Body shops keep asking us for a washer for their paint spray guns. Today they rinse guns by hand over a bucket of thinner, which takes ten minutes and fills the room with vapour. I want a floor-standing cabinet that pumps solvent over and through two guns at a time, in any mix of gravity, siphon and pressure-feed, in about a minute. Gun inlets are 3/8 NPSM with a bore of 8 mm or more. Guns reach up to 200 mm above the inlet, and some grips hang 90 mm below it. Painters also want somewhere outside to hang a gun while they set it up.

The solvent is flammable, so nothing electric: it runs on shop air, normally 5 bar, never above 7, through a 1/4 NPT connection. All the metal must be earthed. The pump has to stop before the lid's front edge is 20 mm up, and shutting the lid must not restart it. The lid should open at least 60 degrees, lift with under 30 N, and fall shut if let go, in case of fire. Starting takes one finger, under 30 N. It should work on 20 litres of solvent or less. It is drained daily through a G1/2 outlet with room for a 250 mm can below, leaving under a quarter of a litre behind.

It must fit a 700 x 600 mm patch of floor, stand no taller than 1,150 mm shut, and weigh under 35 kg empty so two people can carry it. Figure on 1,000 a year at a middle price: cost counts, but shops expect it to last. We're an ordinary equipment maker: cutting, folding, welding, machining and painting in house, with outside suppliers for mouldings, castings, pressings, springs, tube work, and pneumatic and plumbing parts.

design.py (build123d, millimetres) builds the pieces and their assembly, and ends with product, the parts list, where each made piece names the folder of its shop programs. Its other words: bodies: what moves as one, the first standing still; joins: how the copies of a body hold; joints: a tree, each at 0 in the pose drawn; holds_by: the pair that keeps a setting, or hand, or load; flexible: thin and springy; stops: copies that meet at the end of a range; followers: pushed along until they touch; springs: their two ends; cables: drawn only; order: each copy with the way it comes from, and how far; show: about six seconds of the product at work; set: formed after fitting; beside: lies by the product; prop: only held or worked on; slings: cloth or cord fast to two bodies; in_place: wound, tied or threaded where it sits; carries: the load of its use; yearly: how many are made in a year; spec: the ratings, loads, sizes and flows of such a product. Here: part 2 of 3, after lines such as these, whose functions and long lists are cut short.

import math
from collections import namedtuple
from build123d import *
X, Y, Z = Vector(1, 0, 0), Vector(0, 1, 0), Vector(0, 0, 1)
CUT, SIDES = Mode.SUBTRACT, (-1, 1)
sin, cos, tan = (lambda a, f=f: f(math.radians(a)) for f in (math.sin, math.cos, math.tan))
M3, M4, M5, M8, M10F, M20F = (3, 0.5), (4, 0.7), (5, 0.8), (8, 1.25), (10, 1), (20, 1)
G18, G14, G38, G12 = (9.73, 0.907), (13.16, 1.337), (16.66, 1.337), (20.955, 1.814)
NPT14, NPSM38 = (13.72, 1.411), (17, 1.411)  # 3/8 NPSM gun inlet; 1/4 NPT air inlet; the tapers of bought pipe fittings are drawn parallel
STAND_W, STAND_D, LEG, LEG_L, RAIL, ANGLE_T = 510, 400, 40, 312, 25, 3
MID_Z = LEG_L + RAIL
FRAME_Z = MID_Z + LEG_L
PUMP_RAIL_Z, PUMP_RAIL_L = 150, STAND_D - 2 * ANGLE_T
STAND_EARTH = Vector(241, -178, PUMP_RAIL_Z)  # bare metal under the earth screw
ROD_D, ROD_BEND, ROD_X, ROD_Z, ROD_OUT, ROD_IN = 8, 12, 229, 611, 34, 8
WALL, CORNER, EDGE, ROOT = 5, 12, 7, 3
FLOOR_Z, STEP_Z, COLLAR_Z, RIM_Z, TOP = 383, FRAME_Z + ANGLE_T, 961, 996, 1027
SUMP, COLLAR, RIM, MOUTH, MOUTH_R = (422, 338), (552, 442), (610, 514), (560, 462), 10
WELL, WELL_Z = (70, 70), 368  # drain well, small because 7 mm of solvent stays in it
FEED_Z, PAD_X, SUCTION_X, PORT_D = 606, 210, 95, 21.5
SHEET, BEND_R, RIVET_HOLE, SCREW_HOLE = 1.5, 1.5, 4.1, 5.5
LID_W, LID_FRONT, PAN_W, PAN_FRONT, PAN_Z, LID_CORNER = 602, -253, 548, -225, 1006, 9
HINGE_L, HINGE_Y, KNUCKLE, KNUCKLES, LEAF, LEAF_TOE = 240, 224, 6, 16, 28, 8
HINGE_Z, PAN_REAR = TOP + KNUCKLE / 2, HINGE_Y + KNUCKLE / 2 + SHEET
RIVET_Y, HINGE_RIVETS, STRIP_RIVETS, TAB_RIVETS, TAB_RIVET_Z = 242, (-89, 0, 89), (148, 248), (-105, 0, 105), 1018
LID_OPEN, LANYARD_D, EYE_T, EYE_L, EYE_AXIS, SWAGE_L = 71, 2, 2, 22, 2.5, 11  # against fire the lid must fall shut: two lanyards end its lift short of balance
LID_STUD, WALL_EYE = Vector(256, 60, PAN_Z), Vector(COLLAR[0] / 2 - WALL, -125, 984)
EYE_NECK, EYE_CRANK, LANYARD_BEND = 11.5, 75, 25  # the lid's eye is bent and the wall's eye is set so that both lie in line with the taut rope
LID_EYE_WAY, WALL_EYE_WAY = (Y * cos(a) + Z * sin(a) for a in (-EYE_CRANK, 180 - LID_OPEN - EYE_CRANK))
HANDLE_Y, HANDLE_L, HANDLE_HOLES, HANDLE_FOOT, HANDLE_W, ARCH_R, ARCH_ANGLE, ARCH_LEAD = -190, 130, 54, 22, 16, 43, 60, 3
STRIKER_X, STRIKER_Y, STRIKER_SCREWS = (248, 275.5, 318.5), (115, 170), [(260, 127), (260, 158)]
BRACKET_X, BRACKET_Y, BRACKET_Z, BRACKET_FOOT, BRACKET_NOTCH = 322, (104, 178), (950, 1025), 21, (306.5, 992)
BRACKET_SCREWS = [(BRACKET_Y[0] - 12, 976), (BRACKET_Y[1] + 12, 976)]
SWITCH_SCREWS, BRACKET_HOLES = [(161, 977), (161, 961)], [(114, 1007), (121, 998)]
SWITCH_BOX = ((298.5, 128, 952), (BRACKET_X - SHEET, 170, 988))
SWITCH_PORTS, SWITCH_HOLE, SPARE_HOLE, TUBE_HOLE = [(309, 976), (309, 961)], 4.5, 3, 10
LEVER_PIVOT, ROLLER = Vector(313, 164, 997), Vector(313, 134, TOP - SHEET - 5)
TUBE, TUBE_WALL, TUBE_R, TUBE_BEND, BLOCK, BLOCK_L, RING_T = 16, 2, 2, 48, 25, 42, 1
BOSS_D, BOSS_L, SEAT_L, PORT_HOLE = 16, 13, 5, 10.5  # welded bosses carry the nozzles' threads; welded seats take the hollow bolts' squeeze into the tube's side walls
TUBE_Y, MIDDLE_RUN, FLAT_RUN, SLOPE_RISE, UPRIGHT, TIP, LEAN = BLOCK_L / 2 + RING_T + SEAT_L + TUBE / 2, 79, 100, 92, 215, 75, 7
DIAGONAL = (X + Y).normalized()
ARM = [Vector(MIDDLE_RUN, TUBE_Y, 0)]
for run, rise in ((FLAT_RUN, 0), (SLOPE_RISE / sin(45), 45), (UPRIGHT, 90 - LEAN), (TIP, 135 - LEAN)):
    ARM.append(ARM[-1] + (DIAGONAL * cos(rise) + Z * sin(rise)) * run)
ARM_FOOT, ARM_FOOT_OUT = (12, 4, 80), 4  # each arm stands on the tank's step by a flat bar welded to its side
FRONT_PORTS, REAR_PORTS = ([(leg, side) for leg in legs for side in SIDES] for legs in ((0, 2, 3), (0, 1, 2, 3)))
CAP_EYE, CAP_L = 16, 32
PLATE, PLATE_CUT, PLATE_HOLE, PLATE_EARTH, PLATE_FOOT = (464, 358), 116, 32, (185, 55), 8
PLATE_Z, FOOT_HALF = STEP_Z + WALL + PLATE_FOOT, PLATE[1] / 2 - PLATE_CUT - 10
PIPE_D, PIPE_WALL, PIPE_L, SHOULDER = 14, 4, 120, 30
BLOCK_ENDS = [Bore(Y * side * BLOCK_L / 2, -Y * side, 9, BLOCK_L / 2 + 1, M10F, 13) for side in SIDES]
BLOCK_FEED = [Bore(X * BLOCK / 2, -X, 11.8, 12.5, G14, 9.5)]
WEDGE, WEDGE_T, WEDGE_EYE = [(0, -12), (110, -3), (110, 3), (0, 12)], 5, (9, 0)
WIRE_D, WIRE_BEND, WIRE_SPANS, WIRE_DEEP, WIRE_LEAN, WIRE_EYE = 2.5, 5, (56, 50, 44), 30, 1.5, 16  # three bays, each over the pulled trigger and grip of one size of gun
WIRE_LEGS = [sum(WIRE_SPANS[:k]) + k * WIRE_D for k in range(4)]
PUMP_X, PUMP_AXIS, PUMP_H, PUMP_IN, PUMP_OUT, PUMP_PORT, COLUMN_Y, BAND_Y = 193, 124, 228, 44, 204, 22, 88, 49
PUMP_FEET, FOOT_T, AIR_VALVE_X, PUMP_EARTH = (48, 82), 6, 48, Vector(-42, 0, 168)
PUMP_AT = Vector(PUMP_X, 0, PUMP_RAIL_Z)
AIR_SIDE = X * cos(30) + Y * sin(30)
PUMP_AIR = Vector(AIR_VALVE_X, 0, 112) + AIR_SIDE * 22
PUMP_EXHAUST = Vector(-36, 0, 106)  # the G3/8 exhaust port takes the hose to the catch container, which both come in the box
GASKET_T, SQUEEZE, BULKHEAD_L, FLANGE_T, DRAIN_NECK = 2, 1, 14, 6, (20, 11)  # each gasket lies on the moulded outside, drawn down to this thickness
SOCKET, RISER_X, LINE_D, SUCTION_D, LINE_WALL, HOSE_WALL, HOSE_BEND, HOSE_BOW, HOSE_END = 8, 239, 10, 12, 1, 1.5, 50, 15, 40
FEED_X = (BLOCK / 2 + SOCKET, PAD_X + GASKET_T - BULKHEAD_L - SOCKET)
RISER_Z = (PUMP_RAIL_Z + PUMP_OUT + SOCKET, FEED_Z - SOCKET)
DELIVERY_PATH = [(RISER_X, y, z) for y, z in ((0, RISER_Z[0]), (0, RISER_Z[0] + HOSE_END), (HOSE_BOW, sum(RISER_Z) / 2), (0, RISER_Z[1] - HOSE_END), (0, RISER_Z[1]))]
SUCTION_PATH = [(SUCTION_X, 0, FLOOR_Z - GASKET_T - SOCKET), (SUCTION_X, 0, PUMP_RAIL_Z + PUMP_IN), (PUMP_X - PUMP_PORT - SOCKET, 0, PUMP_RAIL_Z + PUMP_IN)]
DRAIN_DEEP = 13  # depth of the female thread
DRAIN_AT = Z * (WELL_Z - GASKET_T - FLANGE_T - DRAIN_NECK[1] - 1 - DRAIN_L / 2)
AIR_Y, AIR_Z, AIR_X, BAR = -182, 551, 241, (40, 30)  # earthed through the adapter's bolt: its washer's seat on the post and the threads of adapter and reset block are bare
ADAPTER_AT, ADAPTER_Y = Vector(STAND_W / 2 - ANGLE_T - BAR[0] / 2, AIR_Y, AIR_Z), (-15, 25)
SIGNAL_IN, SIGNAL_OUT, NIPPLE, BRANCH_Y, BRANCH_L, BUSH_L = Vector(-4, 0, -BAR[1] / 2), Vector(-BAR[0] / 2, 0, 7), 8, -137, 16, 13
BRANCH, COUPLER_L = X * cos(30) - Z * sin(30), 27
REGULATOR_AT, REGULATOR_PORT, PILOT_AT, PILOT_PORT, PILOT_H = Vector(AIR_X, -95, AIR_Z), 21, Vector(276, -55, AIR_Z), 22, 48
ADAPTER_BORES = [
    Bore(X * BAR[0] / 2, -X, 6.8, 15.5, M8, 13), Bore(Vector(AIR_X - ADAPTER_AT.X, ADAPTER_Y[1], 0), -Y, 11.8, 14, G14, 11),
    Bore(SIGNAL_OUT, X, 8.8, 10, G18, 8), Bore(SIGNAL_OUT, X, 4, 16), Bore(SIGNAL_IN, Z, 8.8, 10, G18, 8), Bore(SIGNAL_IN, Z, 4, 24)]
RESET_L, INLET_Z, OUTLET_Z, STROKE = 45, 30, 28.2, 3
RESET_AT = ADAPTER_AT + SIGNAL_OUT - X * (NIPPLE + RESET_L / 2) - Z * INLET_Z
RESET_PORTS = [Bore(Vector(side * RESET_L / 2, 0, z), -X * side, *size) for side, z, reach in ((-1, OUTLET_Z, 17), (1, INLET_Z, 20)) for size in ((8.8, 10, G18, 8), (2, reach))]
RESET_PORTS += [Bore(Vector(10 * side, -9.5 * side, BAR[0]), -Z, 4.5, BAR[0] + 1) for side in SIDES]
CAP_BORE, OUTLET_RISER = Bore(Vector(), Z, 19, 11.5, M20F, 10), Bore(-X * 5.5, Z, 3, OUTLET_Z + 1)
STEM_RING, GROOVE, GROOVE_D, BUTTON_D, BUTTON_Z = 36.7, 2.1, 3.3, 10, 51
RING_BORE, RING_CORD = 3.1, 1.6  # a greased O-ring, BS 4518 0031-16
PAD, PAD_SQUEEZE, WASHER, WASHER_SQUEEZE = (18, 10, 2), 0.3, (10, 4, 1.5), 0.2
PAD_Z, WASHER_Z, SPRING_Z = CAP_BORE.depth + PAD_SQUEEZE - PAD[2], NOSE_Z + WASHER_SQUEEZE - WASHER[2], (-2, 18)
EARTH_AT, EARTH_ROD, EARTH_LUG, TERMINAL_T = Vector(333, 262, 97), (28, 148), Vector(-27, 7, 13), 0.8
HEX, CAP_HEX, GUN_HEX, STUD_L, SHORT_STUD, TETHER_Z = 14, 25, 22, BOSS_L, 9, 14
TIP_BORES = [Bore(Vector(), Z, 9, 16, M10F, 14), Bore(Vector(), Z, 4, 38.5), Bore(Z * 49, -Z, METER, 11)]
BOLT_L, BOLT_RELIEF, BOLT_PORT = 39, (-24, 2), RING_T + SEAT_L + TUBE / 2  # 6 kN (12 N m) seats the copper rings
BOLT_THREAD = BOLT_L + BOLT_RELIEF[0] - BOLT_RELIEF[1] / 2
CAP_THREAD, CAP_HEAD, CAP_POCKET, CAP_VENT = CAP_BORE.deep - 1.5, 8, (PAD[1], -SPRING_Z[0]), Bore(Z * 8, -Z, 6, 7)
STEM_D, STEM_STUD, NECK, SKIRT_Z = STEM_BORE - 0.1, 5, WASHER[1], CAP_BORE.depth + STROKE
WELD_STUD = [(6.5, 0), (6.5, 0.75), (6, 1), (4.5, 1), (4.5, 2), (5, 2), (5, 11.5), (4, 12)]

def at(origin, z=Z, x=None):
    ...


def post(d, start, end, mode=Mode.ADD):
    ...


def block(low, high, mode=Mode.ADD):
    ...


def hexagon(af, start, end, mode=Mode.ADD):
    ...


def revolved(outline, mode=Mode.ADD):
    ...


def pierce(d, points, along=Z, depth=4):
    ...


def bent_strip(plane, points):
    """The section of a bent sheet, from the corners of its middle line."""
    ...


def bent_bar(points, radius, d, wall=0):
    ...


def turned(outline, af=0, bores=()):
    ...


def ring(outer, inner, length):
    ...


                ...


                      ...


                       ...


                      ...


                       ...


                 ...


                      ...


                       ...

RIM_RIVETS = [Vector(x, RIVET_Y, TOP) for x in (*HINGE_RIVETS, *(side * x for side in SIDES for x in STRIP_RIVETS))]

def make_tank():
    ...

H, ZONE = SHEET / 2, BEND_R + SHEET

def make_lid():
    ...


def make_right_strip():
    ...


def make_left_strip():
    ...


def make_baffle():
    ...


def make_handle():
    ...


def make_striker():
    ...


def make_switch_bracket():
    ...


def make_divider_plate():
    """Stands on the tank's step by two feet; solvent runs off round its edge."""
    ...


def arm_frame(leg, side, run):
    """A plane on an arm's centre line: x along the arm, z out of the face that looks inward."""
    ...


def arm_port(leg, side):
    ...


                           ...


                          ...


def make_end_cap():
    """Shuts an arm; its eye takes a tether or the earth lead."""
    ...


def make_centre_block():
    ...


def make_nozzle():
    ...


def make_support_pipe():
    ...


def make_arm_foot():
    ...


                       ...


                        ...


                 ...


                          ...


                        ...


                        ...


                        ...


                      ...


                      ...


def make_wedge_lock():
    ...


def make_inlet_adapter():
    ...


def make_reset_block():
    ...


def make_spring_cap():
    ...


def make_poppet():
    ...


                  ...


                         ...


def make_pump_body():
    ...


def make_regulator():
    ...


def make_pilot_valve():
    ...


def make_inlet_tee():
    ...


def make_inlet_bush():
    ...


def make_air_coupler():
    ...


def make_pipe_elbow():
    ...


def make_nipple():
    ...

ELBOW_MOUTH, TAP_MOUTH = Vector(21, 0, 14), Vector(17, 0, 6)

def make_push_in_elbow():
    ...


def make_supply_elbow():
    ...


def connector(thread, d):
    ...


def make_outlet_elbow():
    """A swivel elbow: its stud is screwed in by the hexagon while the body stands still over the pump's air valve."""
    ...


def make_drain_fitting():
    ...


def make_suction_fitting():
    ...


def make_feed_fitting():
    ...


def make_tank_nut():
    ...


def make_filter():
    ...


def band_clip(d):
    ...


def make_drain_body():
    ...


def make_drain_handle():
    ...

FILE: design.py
def make_switch_body():
    with BuildPart() as body:
        block(*SWITCH_BOX)
        for side in SIDES:
            block(LEVER_PIVOT + (side * 4.1, -5, -10), LEVER_PIVOT + (side * 6, 5, 4))
        pierce(3, [LEVER_PIVOT], X, 7)
        pierce(M4[0], [(SWITCH_BOX[1][0], y, z) for y, z in SWITCH_SCREWS], X, 10)
        pierce(6.2, [(x, SWITCH_BOX[0][1], z) for x, z in SWITCH_PORTS], Y, 14)
    return body.part

def make_grommet():
    with BuildPart() as grommet:
        revolved([(13, -2), (14, -1.5), (14, 0), (TUBE_HOLE, 0), (TUBE_HOLE, SHEET), (14, SHEET), (14, SHEET + 1.5), (13, SHEET + 2)])
        post(7, -2, SHEET + 2, CUT)
    return grommet.part


def make_switch_lever():
    with BuildPart() as lever:
        with BuildSketch(Plane.YZ.offset(ROLLER.X)):
            SlotArc(Edge.make_line((LEVER_PIVOT.Y, LEVER_PIVOT.Z), (ROLLER.Y, ROLLER.Z)), 6)
            with Locations((ROLLER.Y, ROLLER.Z)):
                Circle(5)
        extrude(amount=4, both=True)
        with Locations(at(LEVER_PIVOT, X)):
            post(2.9, -6, 6)
    return lever.part


def hinge_leaf(fixed):
    """One leaf about the pin: the fixed one lies on the rim, the other hangs down the lid's tab and ends in a toe on the pan's floor."""
    r, step, floor = KNUCKLE / 2, HINGE_L / KNUCKLES, PAN_Z + SHEET + H - HINGE_Z
    with BuildPart() as leaf:
        if fixed:
            block((-HINGE_L / 2, 0, -r), (HINGE_L / 2, LEAF, SHEET - r))
            fillet(leaf.edges().filter_by(Axis.Z).group_by(Axis.Y)[-1], 5)
        else:
            extrude(bent_strip(Plane.YZ, [(r - H, 0), (r - H, floor), (r - LEAF_TOE, floor)]), HINGE_L / 2, both=True)
        with Locations(at(Vector(), X)):
            post(KNUCKLE, -HINGE_L / 2, HINGE_L / 2)
        with Locations(*[X * ((k + 0.5) * step - HINGE_L / 2) for k in range(fixed, KNUCKLES, 2)]):
            Box(step + 0.3, KNUCKLE + 0.6, KNUCKLE + 0.6, mode=CUT)
        with Locations(at(Vector(), X)):
            post(3 if fixed else 3.1, -HINGE_L / 2, HINGE_L / 2, Mode.ADD if fixed else CUT)
        if fixed:
            pierce(RIVET_HOLE, [(x, RIVET_Y - HINGE_Y, -r) for x in HINGE_RIVETS])
        else:
            pierce(RIVET_HOLE, [(x, r, TAB_RIVET_Z - HINGE_Z) for x in TAB_RIVETS], Y)
    return leaf.part


def make_lanyard():
    """Hangs slack under the shut lid, and is taut at LID_OPEN."""
    upper, lower = LID_STUD + (0, EYE_NECK, -EYE_AXIS) + LID_EYE_WAY * (EYE_L - EYE_NECK), WALL_EYE - X * EYE_AXIS + WALL_EYE_WAY * EYE_L
    taut = (Vertex(upper).rotate(Axis((0, HINGE_Y, HINGE_Z), -X), LID_OPEN).center() - lower).length
    sag = taut / 3
    for _ in range(8):  # the loop sinks until it has taken up the rope's length
        path = [upper - LID_EYE_WAY * SWAGE_L, upper + LID_EYE_WAY * sag, lower + WALL_EYE_WAY * 0.8 * LANYARD_BEND, lower - WALL_EYE_WAY * SWAGE_L]
        sag += taut + 2 * SWAGE_L - FilletPolyline(*path, radius=LANYARD_BEND).length
    return bent_bar(path, LANYARD_BEND, LANYARD_D)


def lanyard_eye(hole, crank=0):
    barrel = EYE_L - EYE_NECK
    with BuildPart() as eye:
        post(13, 0, EYE_T)
        block((0, -4, 0), (EYE_NECK, 4, EYE_T))
        post(hole, 0, EYE_T, CUT)
        with Locations(at((EYE_NECK, 0, EYE_AXIS), X * cos(crank) + Z * sin(crank))):
            post(4.6, -1.5, barrel)
            post(LANYARD_D, barrel - SWAGE_L, barrel, CUT)
    return eye.part


def make_earth_clamp():
    r = EARTH_ROD[0] / 2
    with BuildPart() as clamp:
        with BuildLine() as bow:
            CenterArc((0, 7), r + 13, 85, 220)
        with BuildSketch(Plane(bow.line @ 0, z_dir=bow.line % 0)):
            Circle(6)
        sweep()
        with Locations(at(Vector(), Y)):
            post(16, r + 12, r + 28)
            post(6, r, r + 48)
            hexagon(10, r + 29, r + 34)  # lock nut
            hexagon(10, r + 46, r + 52)
        with Locations(EARTH_LUG):
            post(14, -21, 0)
            post(M5[0], -13, 0, CUT)
    return clamp.part


def make_terminal():
    with BuildPart() as terminal:
        post(9.5, 0, TERMINAL_T)
        block((0, -2, 0), (12, 2, TERMINAL_T))
        with Locations(at(Z * 2.5, X)):
            post(4.8, 7.5, 18)
            post(3, 9, 18, CUT)
        post(5.3, 0, 1, CUT)
    return terminal.part


def rivet(grip):
    return turned([(4.3, -grip - 4), (5.8, -grip - 1.6), (5.6, -grip), (4, -grip), (4, 0), (8.4, 0), (8.4, 0.6), (6, 1.4), (2.5, 1.7)])

def pan_screw(d, length, head, high):
    with BuildPart() as screw:
        revolved([(d, -length), (d, 0), (head, 0), (head, 0.45 * high), (0.6 * head, high)])
        with PolarLocations(0, 2, angular_range=180):
            block((-d / 2, -0.5, high - 2), (d / 2, 0.5, high), CUT)
    return screw.part


def hex_bolt(d, length, af, high):
    with BuildPart() as bolt:
        post(d, -length, 0)
        hexagon(af, 0, high)
    return bolt.part

def nut(d, af, high):
    with BuildPart() as piece:
        hexagon(af, 0, high)
        post(d, 0, high, CUT)
    return piece.part


# Places
CORNERS = [Location((a * STAND_W / 2, b * STAND_D / 2, 0), (0, 0, turn)) for a, b, turn in ((-1, -1, 0), (1, -1, 90), (1, 1, 180), (-1, 1, 270))]
FRONT, REAR, UPPER, RIGHT = Location(Z * FEED_Z, (0, 0, 180)), Location(Z * FEED_Z), Location(Z * MID_Z), X * STAND_W / 2


def rail(inward, z, up, length):
    """A rail along one side of the stand, its upright flange rising or hanging from z."""
    along = inward.cross(up)
    return at(Z * z - inward * (STAND_W if inward.X else STAND_D) / 2 - along * length / 2, along, inward)


def way(place):
    return Plane(place).z_dir


def spot(place, point):
    return (place * Pos(point)).position


BOSSES = [tube * arm_port(*p).location for tube, ports in ((FRONT, FRONT_PORTS), (REAR, REAR_PORTS[::-1])) for p in ports]
*NOZZLES, PLUG_AT, LONG_AT, SHORT_AT = (boss * Pos(Z * BOSS_L) for boss in BOSSES)
ON_RING, TIP_AT = Pos(Z * RING_T), LONG_AT * Pos(Z * (RING_T + PIPE_L))
SEATS = [PLUG_AT, SHORT_AT, LONG_AT, TIP_AT]
FANS = (0, 0, 90, 90, 90, 90, 0, 0, 0, 0, 0)  # set on thread sealant: the front arms fan across both guns, the others along the gun before them
CAPS = [tube * at(p.origin, p.x_dir, -p.z_dir) for tube in (FRONT, REAR) for p in (arm_frame(3, side, TIP) for side in SIDES)]
FOOT_XY = ARM[2] + DIAGONAL * ARM_FOOT_OUT + DIAGONAL.cross(Z) * (TUBE + ARM_FOOT[1]) / 2
ARM_FEET = [tube * Location((side * FOOT_XY.X, FOOT_XY.Y, STEP_Z + WALL - FEED_Z), (0, 0, side * 45)) for tube in (FRONT, REAR) for side in SIDES]
BANJO_SEATS = [tube * at(Y * (TUBE_Y + side * TUBE / 2), Y * side) for tube in (FRONT, REAR) for side in SIDES]
BANJOS = [at(Vector(0, side * y, FEED_Z), Y * side, X) for y in (BLOCK_L / 2, TUBE_Y + TUBE / 2 + SEAT_L) for side in SIDES]
GASKETS = [at(Z * WELL_Z, -Z, X), at((SUCTION_X, 0, FLOOR_Z), -Z), at((PAD_X, 0, FEED_Z), X, -Z)]
BULKHEADS, TANK_NUTS = ([g * move for g in GASKETS] for move in (Pos(Z * GASKET_T), at(-Z * WALL, -Z)))
FILTER_AT = Vector(SUCTION_X, 0, FLOOR_Z + 12)
DRAIN = at(DRAIN_AT, -Y, -Z)
ELBOWS = [at(RESET_AT + RESET_PORTS[0].at, -X, -Z), at(ADAPTER_AT + SIGNAL_IN, -Z, Y), at(PILOT_AT - Z * PILOT_H / 2, -Z, -X), at(PILOT_AT + X * PILOT_PORT, X, -Z), at(PUMP_AT + PUMP_AIR, AIR_SIDE, Z)]
SUPPLY_TAP = at(REGULATOR_AT - X * REGULATOR_PORT, -X, -Z)
BUSH, COUPLER = (at(Vector(AIR_X, BRANCH_Y, AIR_Z) + BRANCH * out, BRANCH) for out in (BRANCH_L, BRANCH_L + BUSH_L))
PUMP_BOLTS = [PUMP_AT + (PUMP_FEET[0], side * PUMP_FEET[1], 0) for side in SIDES]
JUMPER_CLIPS = [at((SUCTION_X, 0, 255), Z, Y), at((RISER_X, 0, RISER_Z[0] + 18), Z, Y), BULKHEADS[0] * Pos(Z * (FLANGE_T + 1))]
BRACKET_WASHERS, ON_TERMINAL = [at((COLLAR[0] / 2 - WALL, y, z), -X, -Z) for y, z in BRACKET_SCREWS], Pos(Z * TERMINAL_T)
BONDS = [*(at((x, y, PAN_Z - SHEET), -Z, -X) for x, y in STRIKER_SCREWS), at((*PLATE_EARTH, PLATE_Z + SHEET), Z, Y), CAPS[3] * at((CAP_EYE, 0, SHEET), Z, -Y), at(STAND_EARTH, Z, -X)]
TERMINALS = [*BONDS, at(PUMP_AT + PUMP_EARTH, Z, -X), at(EARTH_AT + EARTH_LUG, Z, -X), BRACKET_WASHERS[1] * Pos(Z)]
STACKS = {n: [n] for n in range(1, 8)}  # the terminals under each earth screw: every lead has a ring of its own
for n, turns in ((4, (180,)), (6, (-45, 45, -90, 90))):
    for k, turn in enumerate(turns, 1):
        TERMINALS.append(TERMINALS[n - 1] * Location(Z * TERMINAL_T * k, (0, 0, turn)))
        STACKS[n].append(len(TERMINALS))
BOND_SCREWS = [Location((x, y, PAN_Z + SHEET)) for x, y in STRIKER_SCREWS] + [TERMINALS[STACKS[n][-1] - 1] * ON_TERMINAL for n in range(3, 8)]
BOND_NUTS = [t * ON_TERMINAL for t in BONDS[:2]] + [t * at(-Z * under, -Z, Y) for t, under in zip(BONDS[2:], (SHEET, SHEET, ANGLE_T))]
STUDS = [at((side * LID_STUD.X, LID_STUD.Y, PAN_Z), -Z, Y) for side in SIDES]
WALL_EYES = [at((side * WALL_EYE.X, WALL_EYE.Y, WALL_EYE.Z), -X * side, WALL_EYE_WAY) for side in SIDES]
ANCHORS = [p * Pos(Z * EYE_T) for p in STUDS] + [at((side * COLLAR[0] / 2, WALL_EYE.Y, WALL_EYE.Z), X * side) for side in SIDES]
WEDGE_AT, WIRE_AT = Location((60, 130, PLATE_Z + SHEET), (0, 0, 200)), Location((-200, 10, PLATE_Z + SHEET + WIRE_D / 2))

if __name__ == "__main__":
    leg, long_rail, short_rail, nozzle, seal = make_leg(), make_long_rail(), make_short_rail(), make_nozzle(), ring(14, 10.2, RING_T)
    cap, boss, hollow_bolt, elbow, terminal = make_end_cap(), make_nozzle_boss(), make_hollow_bolt(), make_push_in_elbow(), make_terminal()
    long_rivet, short_rivet, bond_screw = rivet(WALL + 2 * SHEET), rivet(2 * SHEET), pan_screw(5, 12, 9.5, 3.7)
    assembly = Compound(children=[
        *[place * leg for place in (*CORNERS, UPPER * CORNERS[2], UPPER * CORNERS[3])],  # Leg
        UPPER * CORNERS[0] * make_left_post(),  # Left post-1
        UPPER * CORNERS[1] * make_right_post(),  # Right post-1
        *[rail(inward, z, up, STAND_W) * long_rail for z, up in ((MID_Z, -Z), (FRAME_Z, Z)) for inward in (Y, -Y)],  # Long rail
        *[rail(inward, z, up, STAND_D) * short_rail for inward, z, up in ((X, MID_Z, -Z), (X, FRAME_Z, Z), (-X, FRAME_Z, Z))],  # Short rail
        *[Pos(Y * side * (STAND_D - LEG) / 2) * rail(-X, MID_Z, -Z, LEG) * make_stub() for side in SIDES],  # Stub
        Pos(-X * ANGLE_T) * rail(-X, PUMP_RAIL_Z, -Z, PUMP_RAIL_L) * make_pump_rail(),  # Pump rail-1
        Location(Z * ROD_Z) * make_holder_rod(),  # Holder rod-1
        Location() * make_tank(),  # Tank-1
        *[place * ring(30, 21.2, GASKET_T + SQUEEZE) for place in GASKETS],  # Gasket
        BULKHEADS[0] * make_drain_fitting(),  # Drain fitting-1
        BULKHEADS[1] * make_suction_fitting(),  # Suction fitting-1
        BULKHEADS[2] * make_feed_fitting(),  # Feed fitting-1
        *[place * make_tank_nut() for place in TANK_NUTS],  # Tank nut
        Location(FILTER_AT) * make_filter(),  # Filter-1
        Location(FILTER_AT + Z * 2) * band_clip(19),  # Filter clip-1
        DRAIN * make_drain_body(),  # Drain valve-1
        DRAIN * Rot(0, 0, -90) * make_drain_handle(),  # Drain lever-1
        REAR * make_centre_block(),  # Centre block-1
        FRONT * make_front_manifold(),  # Front manifold-1
        REAR * make_rear_manifold(),  # Rear manifold-1
        *[place * cap for place in CAPS],  # End cap
        *[place * boss for place in BOSSES],  # Nozzle boss
        *[place * make_banjo_seat() for place in BANJO_SEATS],  # Banjo seat
        *[place * make_arm_foot() for place in ARM_FEET],  # Arm foot
        *[place * seal for place in (*SEATS, *BANJOS)],  # Sealing ring
        *[place * ON_RING * hollow_bolt for place in BANJOS[2:]],  # Hollow bolt
        *[place * Rot(0, 0, turn) * nozzle for place, turn in zip(NOZZLES, FANS)],  # Nozzle
        PLUG_AT * ON_RING * make_plug(),  # Plug-1
        SHORT_AT * ON_RING * make_short_support(),  # Short support-1
        LONG_AT * ON_RING * make_support_pipe(),  # Support pipe-1
        TIP_AT * ON_RING * make_support_tip(),  # Support tip-1
        SHORT_AT * Pos(Z * (RING_T + SHOULDER)) * make_gun_adapter(),  # Gun adapter-1
        Location(Z * PLATE_Z) * make_divider_plate(),  # Divider plate-1
        WEDGE_AT * make_wedge_lock(),  # Wedge lock-1
        WIRE_AT * make_wire_lock(),  # Wire lock-1
        at((BLOCK / 2, 0, FEED_Z), X) * connector(G14, LINE_D),  # Feed connector-1
        at((FEED_X[0], 0, FEED_Z), X) * make_feed_tube(),  # Feed tube-1
        Location() * bent_bar(DELIVERY_PATH, HOSE_BEND, LINE_D, HOSE_WALL),  # Delivery tube-1
        Location((RISER_X, 0, PUMP_RAIL_Z + PUMP_OUT)) * make_outlet_elbow(),  # Outlet elbow-1
        Location() * bent_bar(SUCTION_PATH, HOSE_BEND, SUCTION_D, HOSE_WALL),  # Suction tube-1
        at(PUMP_AT + (-PUMP_PORT, 0, PUMP_IN), -X) * connector(G38, SUCTION_D),  # Inlet connector-1
        Location(PUMP_AT) * make_pump_body(),  # Pump-1
        *[Location(p + Z * FOOT_T) * ring(12, 6.4, 1.6) for p in PUMP_BOLTS],  # Pump washer
        *[Location(p + Z * (FOOT_T + 1.6)) * hex_bolt(6, 20, 10, 4) for p in PUMP_BOLTS],  # Pump bolt
        *[at(p - Z * ANGLE_T, -Z, Y) * nut(6, 10, 7) for p in PUMP_BOLTS],  # Pump nut
        Location(ADAPTER_AT) * make_inlet_adapter(),  # Inlet adapter-1
        at(RIGHT + (0, AIR_Y, AIR_Z), X) * ring(24, 8.4, 2),  # Adapter washer-1
        at(RIGHT + (2, AIR_Y, AIR_Z), X) * hex_bolt(8, 16, 13, 5.3),  # Adapter bolt-1
        Location((AIR_X, BRANCH_Y, AIR_Z)) * make_inlet_tee(),  # Inlet tee-1
        BUSH * make_inlet_bush(),  # Inlet bush-1
        COUPLER * make_air_coupler(),  # Air coupler-1
        Location(REGULATOR_AT) * make_regulator(),  # Regulator-1
        SUPPLY_TAP * make_supply_elbow(),  # Supply elbow-1
        Location((AIR_X, PILOT_AT.Y, AIR_Z)) * make_pipe_elbow(),  # Pipe elbow-1
        Location(PILOT_AT) * make_pilot_valve(),  # Pilot valve-1
        *[place * elbow for place in ELBOWS],  # Air elbow
        at(ADAPTER_AT + SIGNAL_OUT, -X) * make_nipple(),  # Nipple-1
        Location(RESET_AT) * make_reset_block(),  # Reset block-1
        Location(RESET_AT) * make_spool(),  # Spool-1
        Location(RESET_AT) * make_poppet(),  # Poppet-1
        Location(RESET_AT + Z * WASHER_Z) * ring(*WASHER),  # Seat washer-1
        Location(RESET_AT + Z * STEM_RING) * Torus((RING_BORE + RING_CORD) / 2, RING_CORD / 2),  # Stem O-ring-1
        Location(RESET_AT + Z * SPRING_Z[0]) * make_spool_spring(),  # Spool spring-1
        Location(RESET_AT + Z * PAD_Z) * ring(*PAD),  # Vent pad-1
        at(RESET_AT, -Z) * make_spring_cap(),  # Spring cap-1
        Location() * make_switch_bracket(),  # Switch bracket-1
        *[at((COLLAR[0] / 2 + SHEET, y, z), X) * pan_screw(5, 16, 9.5, 3.7) for y, z in BRACKET_SCREWS],  # Bracket screw
        *[place * ring(15, 5.3, 1) for place in BRACKET_WASHERS],  # Bracket washer
        *[place * nut(5, 8, 6.2) for place in (BRACKET_WASHERS[0] * Pos(Z), TERMINALS[7] * ON_TERMINAL)],  # Bracket nut
        *[at((x, BRACKET_Y[0] - H, z), Y) * make_grommet() for x, z in SWITCH_PORTS],  # Grommet
        Location() * make_switch_body(),  # Lid switch-1
        Location() * make_switch_lever(),  # Switch lever-1
        *[at((BRACKET_X, y, z), X) * pan_screw(4, 8, 8, 3.1) for y, z in SWITCH_SCREWS],  # Switch screw
        Location() * make_lid(),  # Lid-1
        Location((0, HANDLE_Y, PAN_Z + SHEET)) * make_handle(),  # Handle-1
        Location() * make_striker(),  # Striker-1
        Location((0, HINGE_Y, HINGE_Z)) * hinge_leaf(True),  # Hinge fixed leaf-1
        Location((0, HINGE_Y, HINGE_Z)) * hinge_leaf(False),  # Hinge moving leaf-1
        Location() * make_left_strip(),  # Left strip-1
        Location() * make_right_strip(),  # Right strip-1
        Location() * make_baffle(),  # Baffle-1
        *[Location(p + Z * SHEET) * long_rivet for p in RIM_RIVETS],  # Long rivet
        *[at((x, PAN_REAR - 2 * SHEET, TAB_RIVET_Z), -Y) * short_rivet for x in TAB_RIVETS],  # Short rivet
        *[Location((side * HANDLE_HOLES, HANDLE_Y, PAN_Z + 2 * SHEET)) * short_rivet for side in SIDES],  # Short rivet
        Location() * mirror(make_lanyard(), Plane.YZ),  # Left lanyard-1
        Location() * make_lanyard(),  # Right lanyard-1
        *[place * turned(WELD_STUD) for place in STUDS],  # Weld stud
        *[place * lanyard_eye(7, EYE_CRANK) for place in STUDS],  # Lid eye
        *[place * lanyard_eye(SCREW_HOLE) for place in WALL_EYES],  # Wall eye
        *[place * Pos(Z * EYE_T) * pan_screw(5, 16, 9.5, 3.7) for place in WALL_EYES],  # Lanyard screw
        *[place * ring(15, 5.3, 1) for place in ANCHORS],  # Lanyard washer
        *[place * Pos(Z) * nut(5, 8, 6.2) for place in ANCHORS],  # Lanyard nut
        *[place * terminal for place in TERMINALS],  # Terminal
        *[place * bond_screw for place in BOND_SCREWS],  # Bond screw
        *[place * nut(5, 8, 6.2) for place in BOND_NUTS],  # Bond nut
        JUMPER_CLIPS[0] * band_clip(SUCTION_D),  # Inlet jumper clip-1
        JUMPER_CLIPS[1] * band_clip(LINE_D),  # Outlet jumper clip-1
        JUMPER_CLIPS[2] * band_clip(DRAIN_NECK[0]),  # Drain jumper clip-1
        Location(EARTH_AT) * make_earth_clamp(),  # Earth clamp-1
        Location((EARTH_AT.X, EARTH_AT.Y, 0)) * turned([(EARTH_ROD[0], 0), EARTH_ROD]),  # Earth rod-1
    ])


# The product
def thread(male, size, start, end):
    return {"male": male, "d": size[0], "pitch": size[1], "from": Vector(start), "to": Vector(end)}


def male(size, length, start=Vector(), along=-Z):
    return thread(True, size, start, start + along * length)


def female(size, length, start=Vector(), along=-Z):
    return thread(False, size, start, Vector(start) + along * length)


def tapped(bores):
    return [female(b.thread, b.deep, b.at, b.along) for b in bores if b.thread]


def made(material, finish, *names, threads=()):
    return {n: {"folder": n.lower().replace(" ", "_"), "material": material, "finish": finish, **({"threads": threads} if threads else {})} for n in names}


def bought(name, material, finish, grams, *threads):
    return {"bought": name, "material": material, "finish": finish, "grams": grams, **({"threads": threads} if threads else {})}


def some(name, *numbers):
    return [f"{name}-{n}" for n in numbers]


def put(copies, come=Z, travel=60):
    return {"put": [c if c[0] == "@" or c[-1].isdigit() else c + "-1" for c in ([copies] if isinstance(copies, str) else copies)], "from": come, "travel": travel}


def group(name, *steps):
    return {"group": name, "steps": steps}

def bond(n):
    """Terminals, screw and nut of one earth point."""
    return [put(f"{name}-{k}", way(places[k - 1]), 15) for name, places, numbers in (("Terminal", TERMINALS, STACKS[n]), ("Bond screw", BOND_SCREWS, [n]), ("Bond nut", BOND_NUTS, [n]))
            for k in numbers if k <= len(places)]


def cable(d, finish, start, *points, end=None, on="frame"):
    """From a mouth (point, way out), through points, into another mouth."""
    path = [start[0], *map(Vector, points)] + ([end[0]] if end else [])
    ways = [start[1], *(b - a for a, b in zip(path, path[2:])), -end[1] if end else path[-1] - path[-2]]
    return {"d": d, "finish": finish, "through": [["frame" if k else on, p, w.normalized()] for k, (p, w) in enumerate(zip(path, ways))]}


def mouth(place, point):
    return spot(place, point), Plane(place).x_dir


STEEL, STAINLESS, BRASS, ALUMINIUM = "mild steel S235", "stainless steel 304", "brass C360", "aluminium 6061-T6"
RATING = 7  # bar; on 5 bar of air the pump gives 13 l/min, at 2 bar in the nozzles
PUMP_NAME = "air-operated double diaphragm pump, acetal and PTFE, 1:1, 7 bar, 26 l/min"
HINGE_NAME, SWITCH_NAME, DRAIN_NAME = "stainless piano hinge 240 long, leaves 28 x 1.5, one with a folded toe, drilled to order", "3/2 air limit valve, roller lever, spring return, 10 bar", "ball valve G1/2, female, T-handle with 30 mm arms, antistatic stem, DN 15, 30 bar"
LEADS, AIR = [mouth(t, (18, 0, 2.5)) for t in TERMINALS], [mouth(e, ELBOW_MOUTH) for e in ELBOWS]
SWITCH_AIR = [(Vector(x, SWITCH_BOX[0][1], z), -Y) for x, z in SWITCH_PORTS]
EYES = [(spot(c, (CAP_EYE, 0, 0)), way(c)) for c in CAPS]
ON_CAPS, ON_BOSSES, ON_SEATS = ([(f"{name}-{k + 1}", way(p)) for k, p in enumerate(places)] for name, places in (("End cap", CAPS), ("Nozzle boss", BOSSES), ("Banjo seat", BANJO_SEATS)))
ON_FEET = [(foot, -Z) for foot in some("Arm foot", 1, 2, 3, 4)]
ON_TUBES = {"Front manifold-1": ON_CAPS[:2] + ON_BOSSES[:len(FRONT_PORTS)] + ON_SEATS[:2] + ON_FEET[:2], "Rear manifold-1": ON_CAPS[2:] + ON_BOSSES[len(FRONT_PORTS):] + ON_SEATS[2:] + ON_FEET[2:]}
CLIP_LUGS = [(spot(clip, (d / 2 + 8, 0, 4.5)), Plane(clip).x_dir) for clip, d in zip(JUMPER_CLIPS, (SUCTION_D, LINE_D, DRAIN_NECK[0]))]
WELDS = [  # MIG, in a jig
    *[(f"Leg-{a}", b) for a, pair in ((1, ("Long rail-1", "Short rail-1")), (2, ("Long rail-1", "Stub-1", "Pump rail-1")), (3, ("Long rail-2", "Stub-2", "Pump rail-1")), (4, ("Long rail-2", "Short rail-1"))) for b in pair],
    *[(a, b) for a, rails in (("Left post-1", ("Long rail-1", "Short rail-1", "Long rail-3", "Short rail-2", "Holder rod-1")), ("Right post-1", ("Long rail-1", "Stub-1", "Long rail-3", "Short rail-3", "Holder rod-1")),
                              ("Leg-5", ("Long rail-2", "Stub-2", "Long rail-4", "Short rail-3")), ("Leg-6", ("Long rail-2", "Short rail-1", "Long rail-4", "Short rail-2"))) for b in rails],
    *[(f"Long rail-{a}", f"Short rail-{b}") for a, b in ((1, 1), (2, 1), (3, 2), (3, 3), (4, 2), (4, 3))], ("Long rail-1", "Stub-1"), ("Long rail-2", "Stub-2"),
    *[(c, tube) for tube, fittings in ON_TUBES.items() for c, _ in fittings],  # TIG
    *[(c, "Lid-1") for c in some("Weld stud", 1, 2)]]  # by capacitor discharge, which leaves no mark on top
# Pipe threads, nozzles and the screws through the tank's wall take sealant; the adapter bolt, the switch screws, the poppet, the spring cap and the earth screws without nuts take thread-locker. Neither is listed as a join
FERRULES = [("Feed tube", "Feed connector"), ("Feed tube", "Feed fitting"), ("Delivery tube", "Feed fitting"), ("Delivery tube", "Outlet elbow"),
            ("Suction tube", "Suction fitting"), ("Suction tube", "Inlet connector")]
CLAMPS = [("Filter clip", "Filter"), ("Filter", "Suction fitting"), ("Inlet jumper clip", "Suction tube"), ("Outlet jumper clip", "Delivery tube"), ("Drain jumper clip", "Drain fitting"), ("Earth clamp", "Earth rod")]
RIVETED = [(f"{rivet} rivet-{n}", sheet + "-1") for rivet, numbers, *sheets in (
    ("Long", (1, 2, 3), "Hinge fixed leaf", "Tank", "Baffle"), ("Long", (4, 5), "Left strip", "Tank", "Baffle"), ("Long", (6, 7), "Right strip", "Tank", "Baffle"),
    ("Short", (1, 2, 3), "Hinge moving leaf", "Lid"), ("Short", (4, 5), "Handle", "Lid")) for n in numbers for sheet in sheets]
RESTS = [("Tank", "Long rail-3"), ("Tank", "Long rail-4"), ("Tank", "Short rail-2"), ("Tank", "Short rail-3"), ("Divider plate", "Tank-1"),
         ("Gun adapter", "Short support-1"), ("Wedge lock", "Divider plate-1"), ("Wire lock", "Divider plate-1")]

product = {
    "name": "Air-driven spray gun washer",
    "yearly": 1000,
    "pieces": {
        **made(STEEL, "#46566b paint", "Leg", "Left post", "Right post", "Long rail", "Short rail", "Stub", "Pump rail", "Holder rod"),
        **made("HDPE, conductive", "black plastic", "Tank"),
        **made(STAINLESS, "stainless steel", "Lid", "Handle", "Striker", "Left strip", "Right strip", "Baffle", "Switch bracket", "Divider plate", "End cap", "Feed tube"),
        **made(STAINLESS, "stainless steel", "Front manifold", "Rear manifold", "Banjo seat", "Arm foot"),
        **made(STAINLESS, "stainless steel", "Nozzle boss", threads=[female(M10F, BOSS_L, along=Z)]),
        **made("stainless steel 303", "stainless steel", "Hollow bolt", threads=[male(M10F, BOLT_THREAD, -Z * BOLT_L, Z)]),
        **made(BRASS, "brass", "Centre block", threads=tapped(BLOCK_ENDS + BLOCK_FEED)),
        **made(BRASS, "brass", "Nozzle", "Short support", threads=[male(M10F, SHORT_STUD)]),
        **made(BRASS, "brass", "Plug", threads=[male(M10F, STUD_L)]),
        **made(BRASS, "brass", "Support pipe", threads=[male(M10F, STUD_L), male(M10F, STUD_L, Z * PIPE_L, Z)]),
        **made(BRASS, "brass", "Support tip", threads=tapped(TIP_BORES)),
        **made(BRASS, "brass", "Spring cap", threads=[male(M20F, CAP_THREAD)]),
        **made(BRASS, "brass", "Gun adapter"),
        **made(BRASS, "brass", "Spool", threads=[male(M3, STEM_STUD, Z * WASHER_Z)]),
        **made(BRASS, "brass", "Poppet", threads=[female(M3, WASHER_Z - SPRING_Z[1], Z * WASHER_Z)]),
        **made(ALUMINIUM, "aluminium", "Inlet adapter", threads=tapped(ADAPTER_BORES)),
        **made(ALUMINIUM, "aluminium", "Reset block", threads=tapped(RESET_PORTS + [CAP_BORE])),
        **made("acetal (POM)", "white plastic", "Wedge lock"),
        **made("stainless spring steel 301", "stainless steel", "Wire lock", "Spool spring"),
        "Pump": bought(PUMP_NAME, "acetal", "#8b9096 plastic", 2400,
                       female(G38, 12, (-PUMP_PORT, 0, PUMP_IN), X), female(G38, 12, (PUMP_PORT, 0, PUMP_OUT), -X), female(G18, 8, PUMP_AIR, -AIR_SIDE), female(G38, 12, PUMP_EXHAUST, X), female(M5, 13, PUMP_EARTH)),
        "Regulator": bought("air filter-regulator G1/4, preset, 10 bar", "zinc", "#5c6168 paint", 200,
                            *[female(size, 11, w * REGULATOR_PORT, -w) for w, size in ((Y, G14), (-Y, G14), (-X, G18))]),
        "Pilot valve": bought("air-piloted 3/2 valve, G1/4 in, G1/8 out, normally shut, 10 bar, pilot 1.5 to 10 bar", "brass", "nickel", 220,
                              female(G14, 11, -X * PILOT_PORT, X), female(G18, 11, X * PILOT_PORT, -X), female(G18, 8, -Z * PILOT_H / 2, Z)),
        "Lid switch": bought(SWITCH_NAME, "zinc", "black paint", 70, *[female(M4, 10, (SWITCH_BOX[1][0], y, z), -X) for y, z in SWITCH_SCREWS]),
        "Switch lever": bought(SWITCH_NAME, "acetal", "black plastic", 4),
        "Grommet": {**bought("rubber grommet for a 10 mm hole, 10 x 7, 1.5 mm panel", "rubber", "black rubber", 0.7), "flexible": True},
        "Drain valve": bought(DRAIN_NAME, "brass", "brass", 170, *[female(G12, 13, X * side * 27.5, -X * side) for side in SIDES]),
        "Drain lever": bought(DRAIN_NAME, STAINLESS, "red", 50),
        "Hinge fixed leaf": bought(HINGE_NAME, STAINLESS, "stainless steel", 110),
        "Hinge moving leaf": bought(HINGE_NAME, STAINLESS, "stainless steel", 95),
        "Inlet tee": bought("tee, male R1/4 runs, female G1/4 branch", "brass", "brass", 70, male(G14, 9, Y * (AIR_Y + ADAPTER_Y[1] - BRANCH_Y), -Y),
                            male(G14, 9, Y * (REGULATOR_AT.Y - REGULATOR_PORT - BRANCH_Y), Y), female(G14, 9, BRANCH * BRANCH_L, -BRANCH)),
        "Inlet bush": bought("adaptor, male R1/4 to female 1/4 NPT", "brass", "brass", 22, male(G14, 8), female(NPT14, 11, Z * BUSH_L)),
        "Air coupler": bought("air line coupler 1/4 NPT male", "steel", "zinc steel", 45, male(NPT14, 9)),
        "Pipe elbow": bought("male elbow R1/4", "brass", "brass", 50, male(G14, 9, Y * (REGULATOR_AT.Y + REGULATOR_PORT - PILOT_AT.Y), -Y), male(G14, 9, X * (PILOT_AT.X - AIR_X - PILOT_PORT), X)),
        "Nipple": bought("hexagon nipple G1/8", "brass", "brass", 15, male(G18, 6), male(G18, 6, Z * NIPPLE, Z)),
        "Air elbow": bought("push-in elbow G1/8, 6 mm tube, swivelling, 10 bar", "brass", "nickel", 13, male(G18, 6)),
        "Supply elbow": bought("compact block elbow G1/8, 6 mm tube", "brass", "brass", 20, male(G18, 6)),
        "Feed connector": bought("compression connector G1/4, 10 mm tube", "brass", "brass", 38, male(G14, 8)),
        "Inlet connector": bought("compression connector G3/8, for 9 x 12 braided PTFE hose", "brass", "brass", 50, male(G38, 8)),
        "Outlet elbow": bought("swivel compression elbow G3/8, PTFE seals, 20 bar, for 7 x 10 braided PTFE hose", "brass", "brass", 90, male(G38, 10, X * (PUMP_X + PUMP_PORT - RISER_X), -X)),
        **{name: {**bought(f"PTFE hose {d - 2 * HOSE_WALL:g} x {d}, antistatic, stainless braid, bends to R{HOSE_BEND}, 20 bar", "PTFE", "stainless steel", 35), "flexible": True}
           for name, d in (("Suction tube", SUCTION_D), ("Delivery tube", LINE_D))},  # the braid carries the earth from fitting to fitting
        "Drain fitting": bought("tank bulkhead fitting G1/2, male both ends", "brass", "brass", 90, male(G12, BULKHEAD_L), male(G12, DRAIN_DEEP, Z * (FLANGE_T + DRAIN_NECK[1]), Z)),
        "Suction fitting": bought("tank bulkhead fitting G1/2 with spigot, for 9 x 12 braided PTFE hose", "brass", "brass", 105, male(G12, BULKHEAD_L)),
        "Feed fitting": bought("tank bulkhead elbow G1/2, 10 mm tube to 7 x 10 braided PTFE hose", "brass", "brass", 150, male(G12, BULKHEAD_L)),
        "Tank nut": bought("flanged back nut G1/2, 27 across flats, flange 34, 6 high", "brass", "brass", 18, female(G12, 6, along=Z)),
        "Gasket": bought("flat gasket G1/2, 21.2 x 30 x 3, soft expanded PTFE", "expanded PTFE foam", "white plastic", 0.8),
        "Sealing ring": bought("flat sealing ring DIN 7603 10 x 14 x 1, copper, for M10", "copper, annealed", "copper", 0.6),
        "Filter": {**bought("suction strainer sock, stainless mesh 0.3, 18 mm neck", STAINLESS, "stainless steel", 25), "flexible": True},
        "Filter clip": bought("stainless hose clip 19 mm", STAINLESS, "stainless steel", 10),
        "Inlet jumper clip": bought("earthing band clip 12 mm", STAINLESS, "stainless steel", 8),
        "Outlet jumper clip": bought("earthing band clip 10 mm", STAINLESS, "stainless steel", 8),
        "Drain jumper clip": bought("earthing band clip 20 mm", STAINLESS, "stainless steel", 10),
        "Terminal": bought("bare crimp ring terminal M5, 2.5 mm2", "copper, tinned", "tin", 1),
        "Earth clamp": bought("screw earthing clamp for rod to 30 mm", "bronze", "brass", 160, female(M5, 13, EARTH_LUG)),
        "Earth rod": {**bought("earth rod, the installer's", "copper", "copper", 800), "prop": True},
        **{name: {**bought("blind rivet, stainless, " + size, STAINLESS, "stainless steel", 1.5), "set": True}
           for name, size in {"Short rivet": "4 x 8, grip 2.5 to 4.5", "Long rivet": "4 x 12, grip 6.5 to 8.5"}.items()},
        **{side + " lanyard": {**bought("stainless steel cord (wire rope) 2 mm, 7 x 19, 2 kN", "stainless steel cord", "stainless steel", 7), "flexible": True} for side in ("Left", "Right")},
        **{name: bought(f"swaged eye for 2 mm wire rope, {hole} mm hole, {form}", STAINLESS, "stainless steel", 3.5)
           for name, hole, form in (("Lid eye", 7, f"bent {EYE_CRANK} degrees"), ("Wall eye", SCREW_HOLE, "straight"))},
        "Weld stud": bought("weld stud M5 x 12, ISO 13918 PT, stainless A2", STAINLESS, "stainless steel", 1.7, male(M5, 10, Z * 2, Z)),
        **{name: bought("large washer ISO7093 M5, 15 x 1, stainless", STAINLESS, "stainless steel", 1.2) for name in ("Lanyard washer", "Bracket washer")},
        "Adapter washer": bought("large washer ISO7093 M8, 24 x 2, zinc steel", "steel", "zinc steel", 6),
        **{name: {"bought": size} for name, size in {"Adapter bolt": "ISO4017 M8x16", "Pump bolt": "ISO4017 M6x20", "Pump washer": "ISO7089 M6", "Pump nut": "ISO7040 M6", "Switch screw": "ISO7045 M4x8"}.items()},
        **{name: {"bought": size, "material": STAINLESS, "finish": "stainless steel"} for name, size in
           {"Bond screw": "ISO7045 M5x12", "Bond nut": "ISO7040 M5", "Lanyard screw": "ISO7045 M5x16", "Lanyard nut": "ISO7040 M5", "Bracket screw": "ISO7045 M5x16", "Bracket nut": "ISO7040 M5"}.items()},
        "Stem O-ring": {"bought": f"ORING {RING_BORE}x{RING_CORD}", "material": "rubber NBR"},
        **{name: bought("flat rubber washer {1} x {0} x {2}, 60 Shore A".format(*size), "rubber NBR", "black rubber", 0.3) for name, size in (("Vent pad", PAD), ("Seat washer", WASHER))},
    },
    "bodies": {
        "frame": ["Tank-1"],
        "lid": ["Lid-1", "Handle-1", "Striker-1", "Hinge moving leaf-1", *some("Short rivet", 1, 2, 3, 4, 5), *[c for n in ("Terminal", "Bond screw", "Bond nut", "Weld stud", "Lid eye", "Lanyard washer", "Lanyard nut") for c in some(n, 1, 2)]],
        "switch lever": ["Switch lever-1"],
        "spool": ["Spool-1", "Poppet-1", "Seat washer-1", "Stem O-ring-1"],
        "drain lever": ["Drain lever-1"],
    },
    "joins": [*([a, b, "weld"] for a, b in WELDS), *([a + "-1", b + "-1", kind] for pairs, kind in ((FERRULES, "crimp"), (CLAMPS, "clamp")) for a, b in pairs),
              *([a + "-1", b, "rests"] for a, b in RESTS), *([a, b, "stake"] for a, b in RIVETED),
              *([side + " lanyard-1", f"{eye} eye-{k + 1}", "crimp"] for k, side in enumerate(("Left", "Right")) for eye in ("Lid", "Wall"))],
    "joints": [
        {"name": "lid", "type": "hinge", "on": "frame", "moves": "lid", "at": [0, HINGE_Y, HINGE_Z], "axis": -X, "range": [0, LID_OPEN], "holds_by": "hand"},  # the lanyards stop it short of balance, so it falls shut
        {"name": "switch", "type": "hinge", "on": "frame", "moves": "switch lever", "at": LEVER_PIVOT, "axis": -X, "range": [-6, 7]},  # sprung inside the unit; set in its slots to trip at 2, with the lid's edge 6 mm up and its pan still in the mouth
        {"name": "start", "type": "slide", "on": "frame", "moves": "spool", "at": RESET_AT, "axis": -Z, "range": [0, STROKE]},
        {"name": "drain", "type": "hinge", "on": "frame", "moves": "drain lever", "at": DRAIN_AT, "axis": -Y, "range": [0, 90], "holds_by": ["Drain valve-1", "Drain lever-1"]},
    ],
    "stops": [{"joint": "lid", "at": 0, "between": ["Lid-1", "Tank-1"]},
              {"joint": "start", "at": 0, "between": ["Seat washer-1", "Reset block-1"]}, {"joint": "start", "at": STROKE, "between": ["Poppet-1", "Vent pad-1"]}],
    "slings": [[side + " lanyard-1", "frame", "lid"] for side in ("Left", "Right")],
    "followers": [{"joint": "switch", "between": ["Switch lever-1", "Striker-1"], "toward": 1}],
    "springs": [{"copy": "Spool spring-1", "from": ["frame", RESET_AT + Z * SPRING_Z[0]], "to": ["spool", RESET_AT + Z * SPRING_Z[1]]}],

    "cables": [
        cable(13, "black rubber", (spot(COUPLER, Z * COUPLER_L), BRANCH), (330, -113, 475), (420, -23, 413), (470, 152, 436), (470, 215, 620), (446, 196, 765), (428, 174, 850), (425, 170, 906)),  # air line
        cable(6, "black plastic", mouth(SUPPLY_TAP, TAP_MOUTH), (216, -75, 512), (232, -34, 513), (264, 1, 553), (270, 2, 645), (280, -30, 778), (295, -10, 905), (309, 60, 962), (309, 96, 976), end=SWITCH_AIR[0]),  # supply
        cable(6, "blue plastic", SWITCH_AIR[1], (309, 96, 961), (300, 45, 955), (290, -20, 890), (285, -12, 780), (272, 10, 645), (262, 5, 535), (238, -27, 468), (225, -68, 440), (228, -128, 470), end=AIR[1]),  # lid shut
        cable(6, "white plastic", AIR[0], (152, -182, 505), (176, -182, 491), (203, -168, 500), (208, -120, 490), (216, -72, 492), end=AIR[2]),  # pilot signal
        cable(6, "black plastic", AIR[3], (303, -48, 470), (275, -45, 428), (266, -5, 385), (272, 18, 330), end=AIR[4]),  # drive air
        cable(4, "green plastic", LEADS[9], (112, 48, 320), (130, 125, 290), (185, 182, 252), (205, 212, 215), (240, 224, 160), end=LEADS[6]),  # earth wire; its spare length is left off
        cable(3, "green plastic", LEADS[5], (116, 8, 312), (106, 28, 285), end=CLIP_LUGS[0]),  # jumpers to inlet, outlet, drain and stand
        cable(3, "green plastic", LEADS[11], (151, 30, 338), (168, 36, 372), (215, 36, 378), end=CLIP_LUGS[1]),
        cable(3, "green plastic", LEADS[10], (110, -28, 328), (60, -14, 345), end=CLIP_LUGS[2]),
        cable(3, "green plastic", LEADS[12], (138, -34, 330), (108, -68, 305), (138, -116, 240), (192, -164, 168), end=LEADS[4]),
        cable(3, "tin", LEADS[8], (186, 194, 976), (210, 203, 956), (252, 198, 938), end=LEADS[7]),  # switch bracket bond
        cable(3, "tin", LEADS[0], (205, 112, 950), (228, 95, 820), (222, 20, 715), (185, -20, 685), (158, 30, 678), (158, 100, 678), end=LEADS[2], on="lid"),  # bare lid bonds, slack for the lift
        cable(3, "tin", LEADS[1], (215, 140, 980), (222, 128, 945), (248, 130, 958), end=LEADS[3], on="lid"),
        cable(1.5, "stainless steel", EYES[2], (-206, 140, 978), (-215, 125, 850), (-165, 98, 700), end=(spot(SHORT_AT, Z * (RING_T + SHOULDER + TETHER_Z)) - X * 9, -X)),  # tethers
        cable(1.5, "stainless steel", EYES[1], (-206, -140, 978), (-205, -105, 830), (-90, -10, 700), end=(spot(WIRE_AT, (WIRE_LEGS[-1] + WIRE_EYE / 2, WIRE_DEEP, 0)), Z)),
        cable(1.5, "stainless steel", EYES[0], (206, -140, 978), (200, -100, 830), (90, 40, 700), end=(spot(WEDGE_AT, (*WEDGE_EYE, WEDGE_T)), Z)),
    ],
    "order": [
        put("Long rail-1"), put("Short rail-1"), put("Long rail-2"), put(some("Stub", 1, 2)), put(some("Leg", 1, 2, 3, 4), -Z), put("Pump rail", -Z, 160),
        put(["Left post", "Right post", "Leg-5", "Leg-6"]), put(some("Long rail", 3, 4)), put(some("Short rail", 2, 3)), put("Holder rod", -Y),
        *[{"put": [c], "path": [Z * 25, Y * 60, X * 80]} for c in ("Terminal-5", "Bond screw-5")], put("Bond nut-5", -Z),  # after powder coating
        group("spool", put("Spool"), put("Stem O-ring", -Z, 25)), group("poppet", put("Poppet"), put("Seat washer")),
        group("cap", put("Spring cap"), put("Vent pad"), put("Spool spring")),
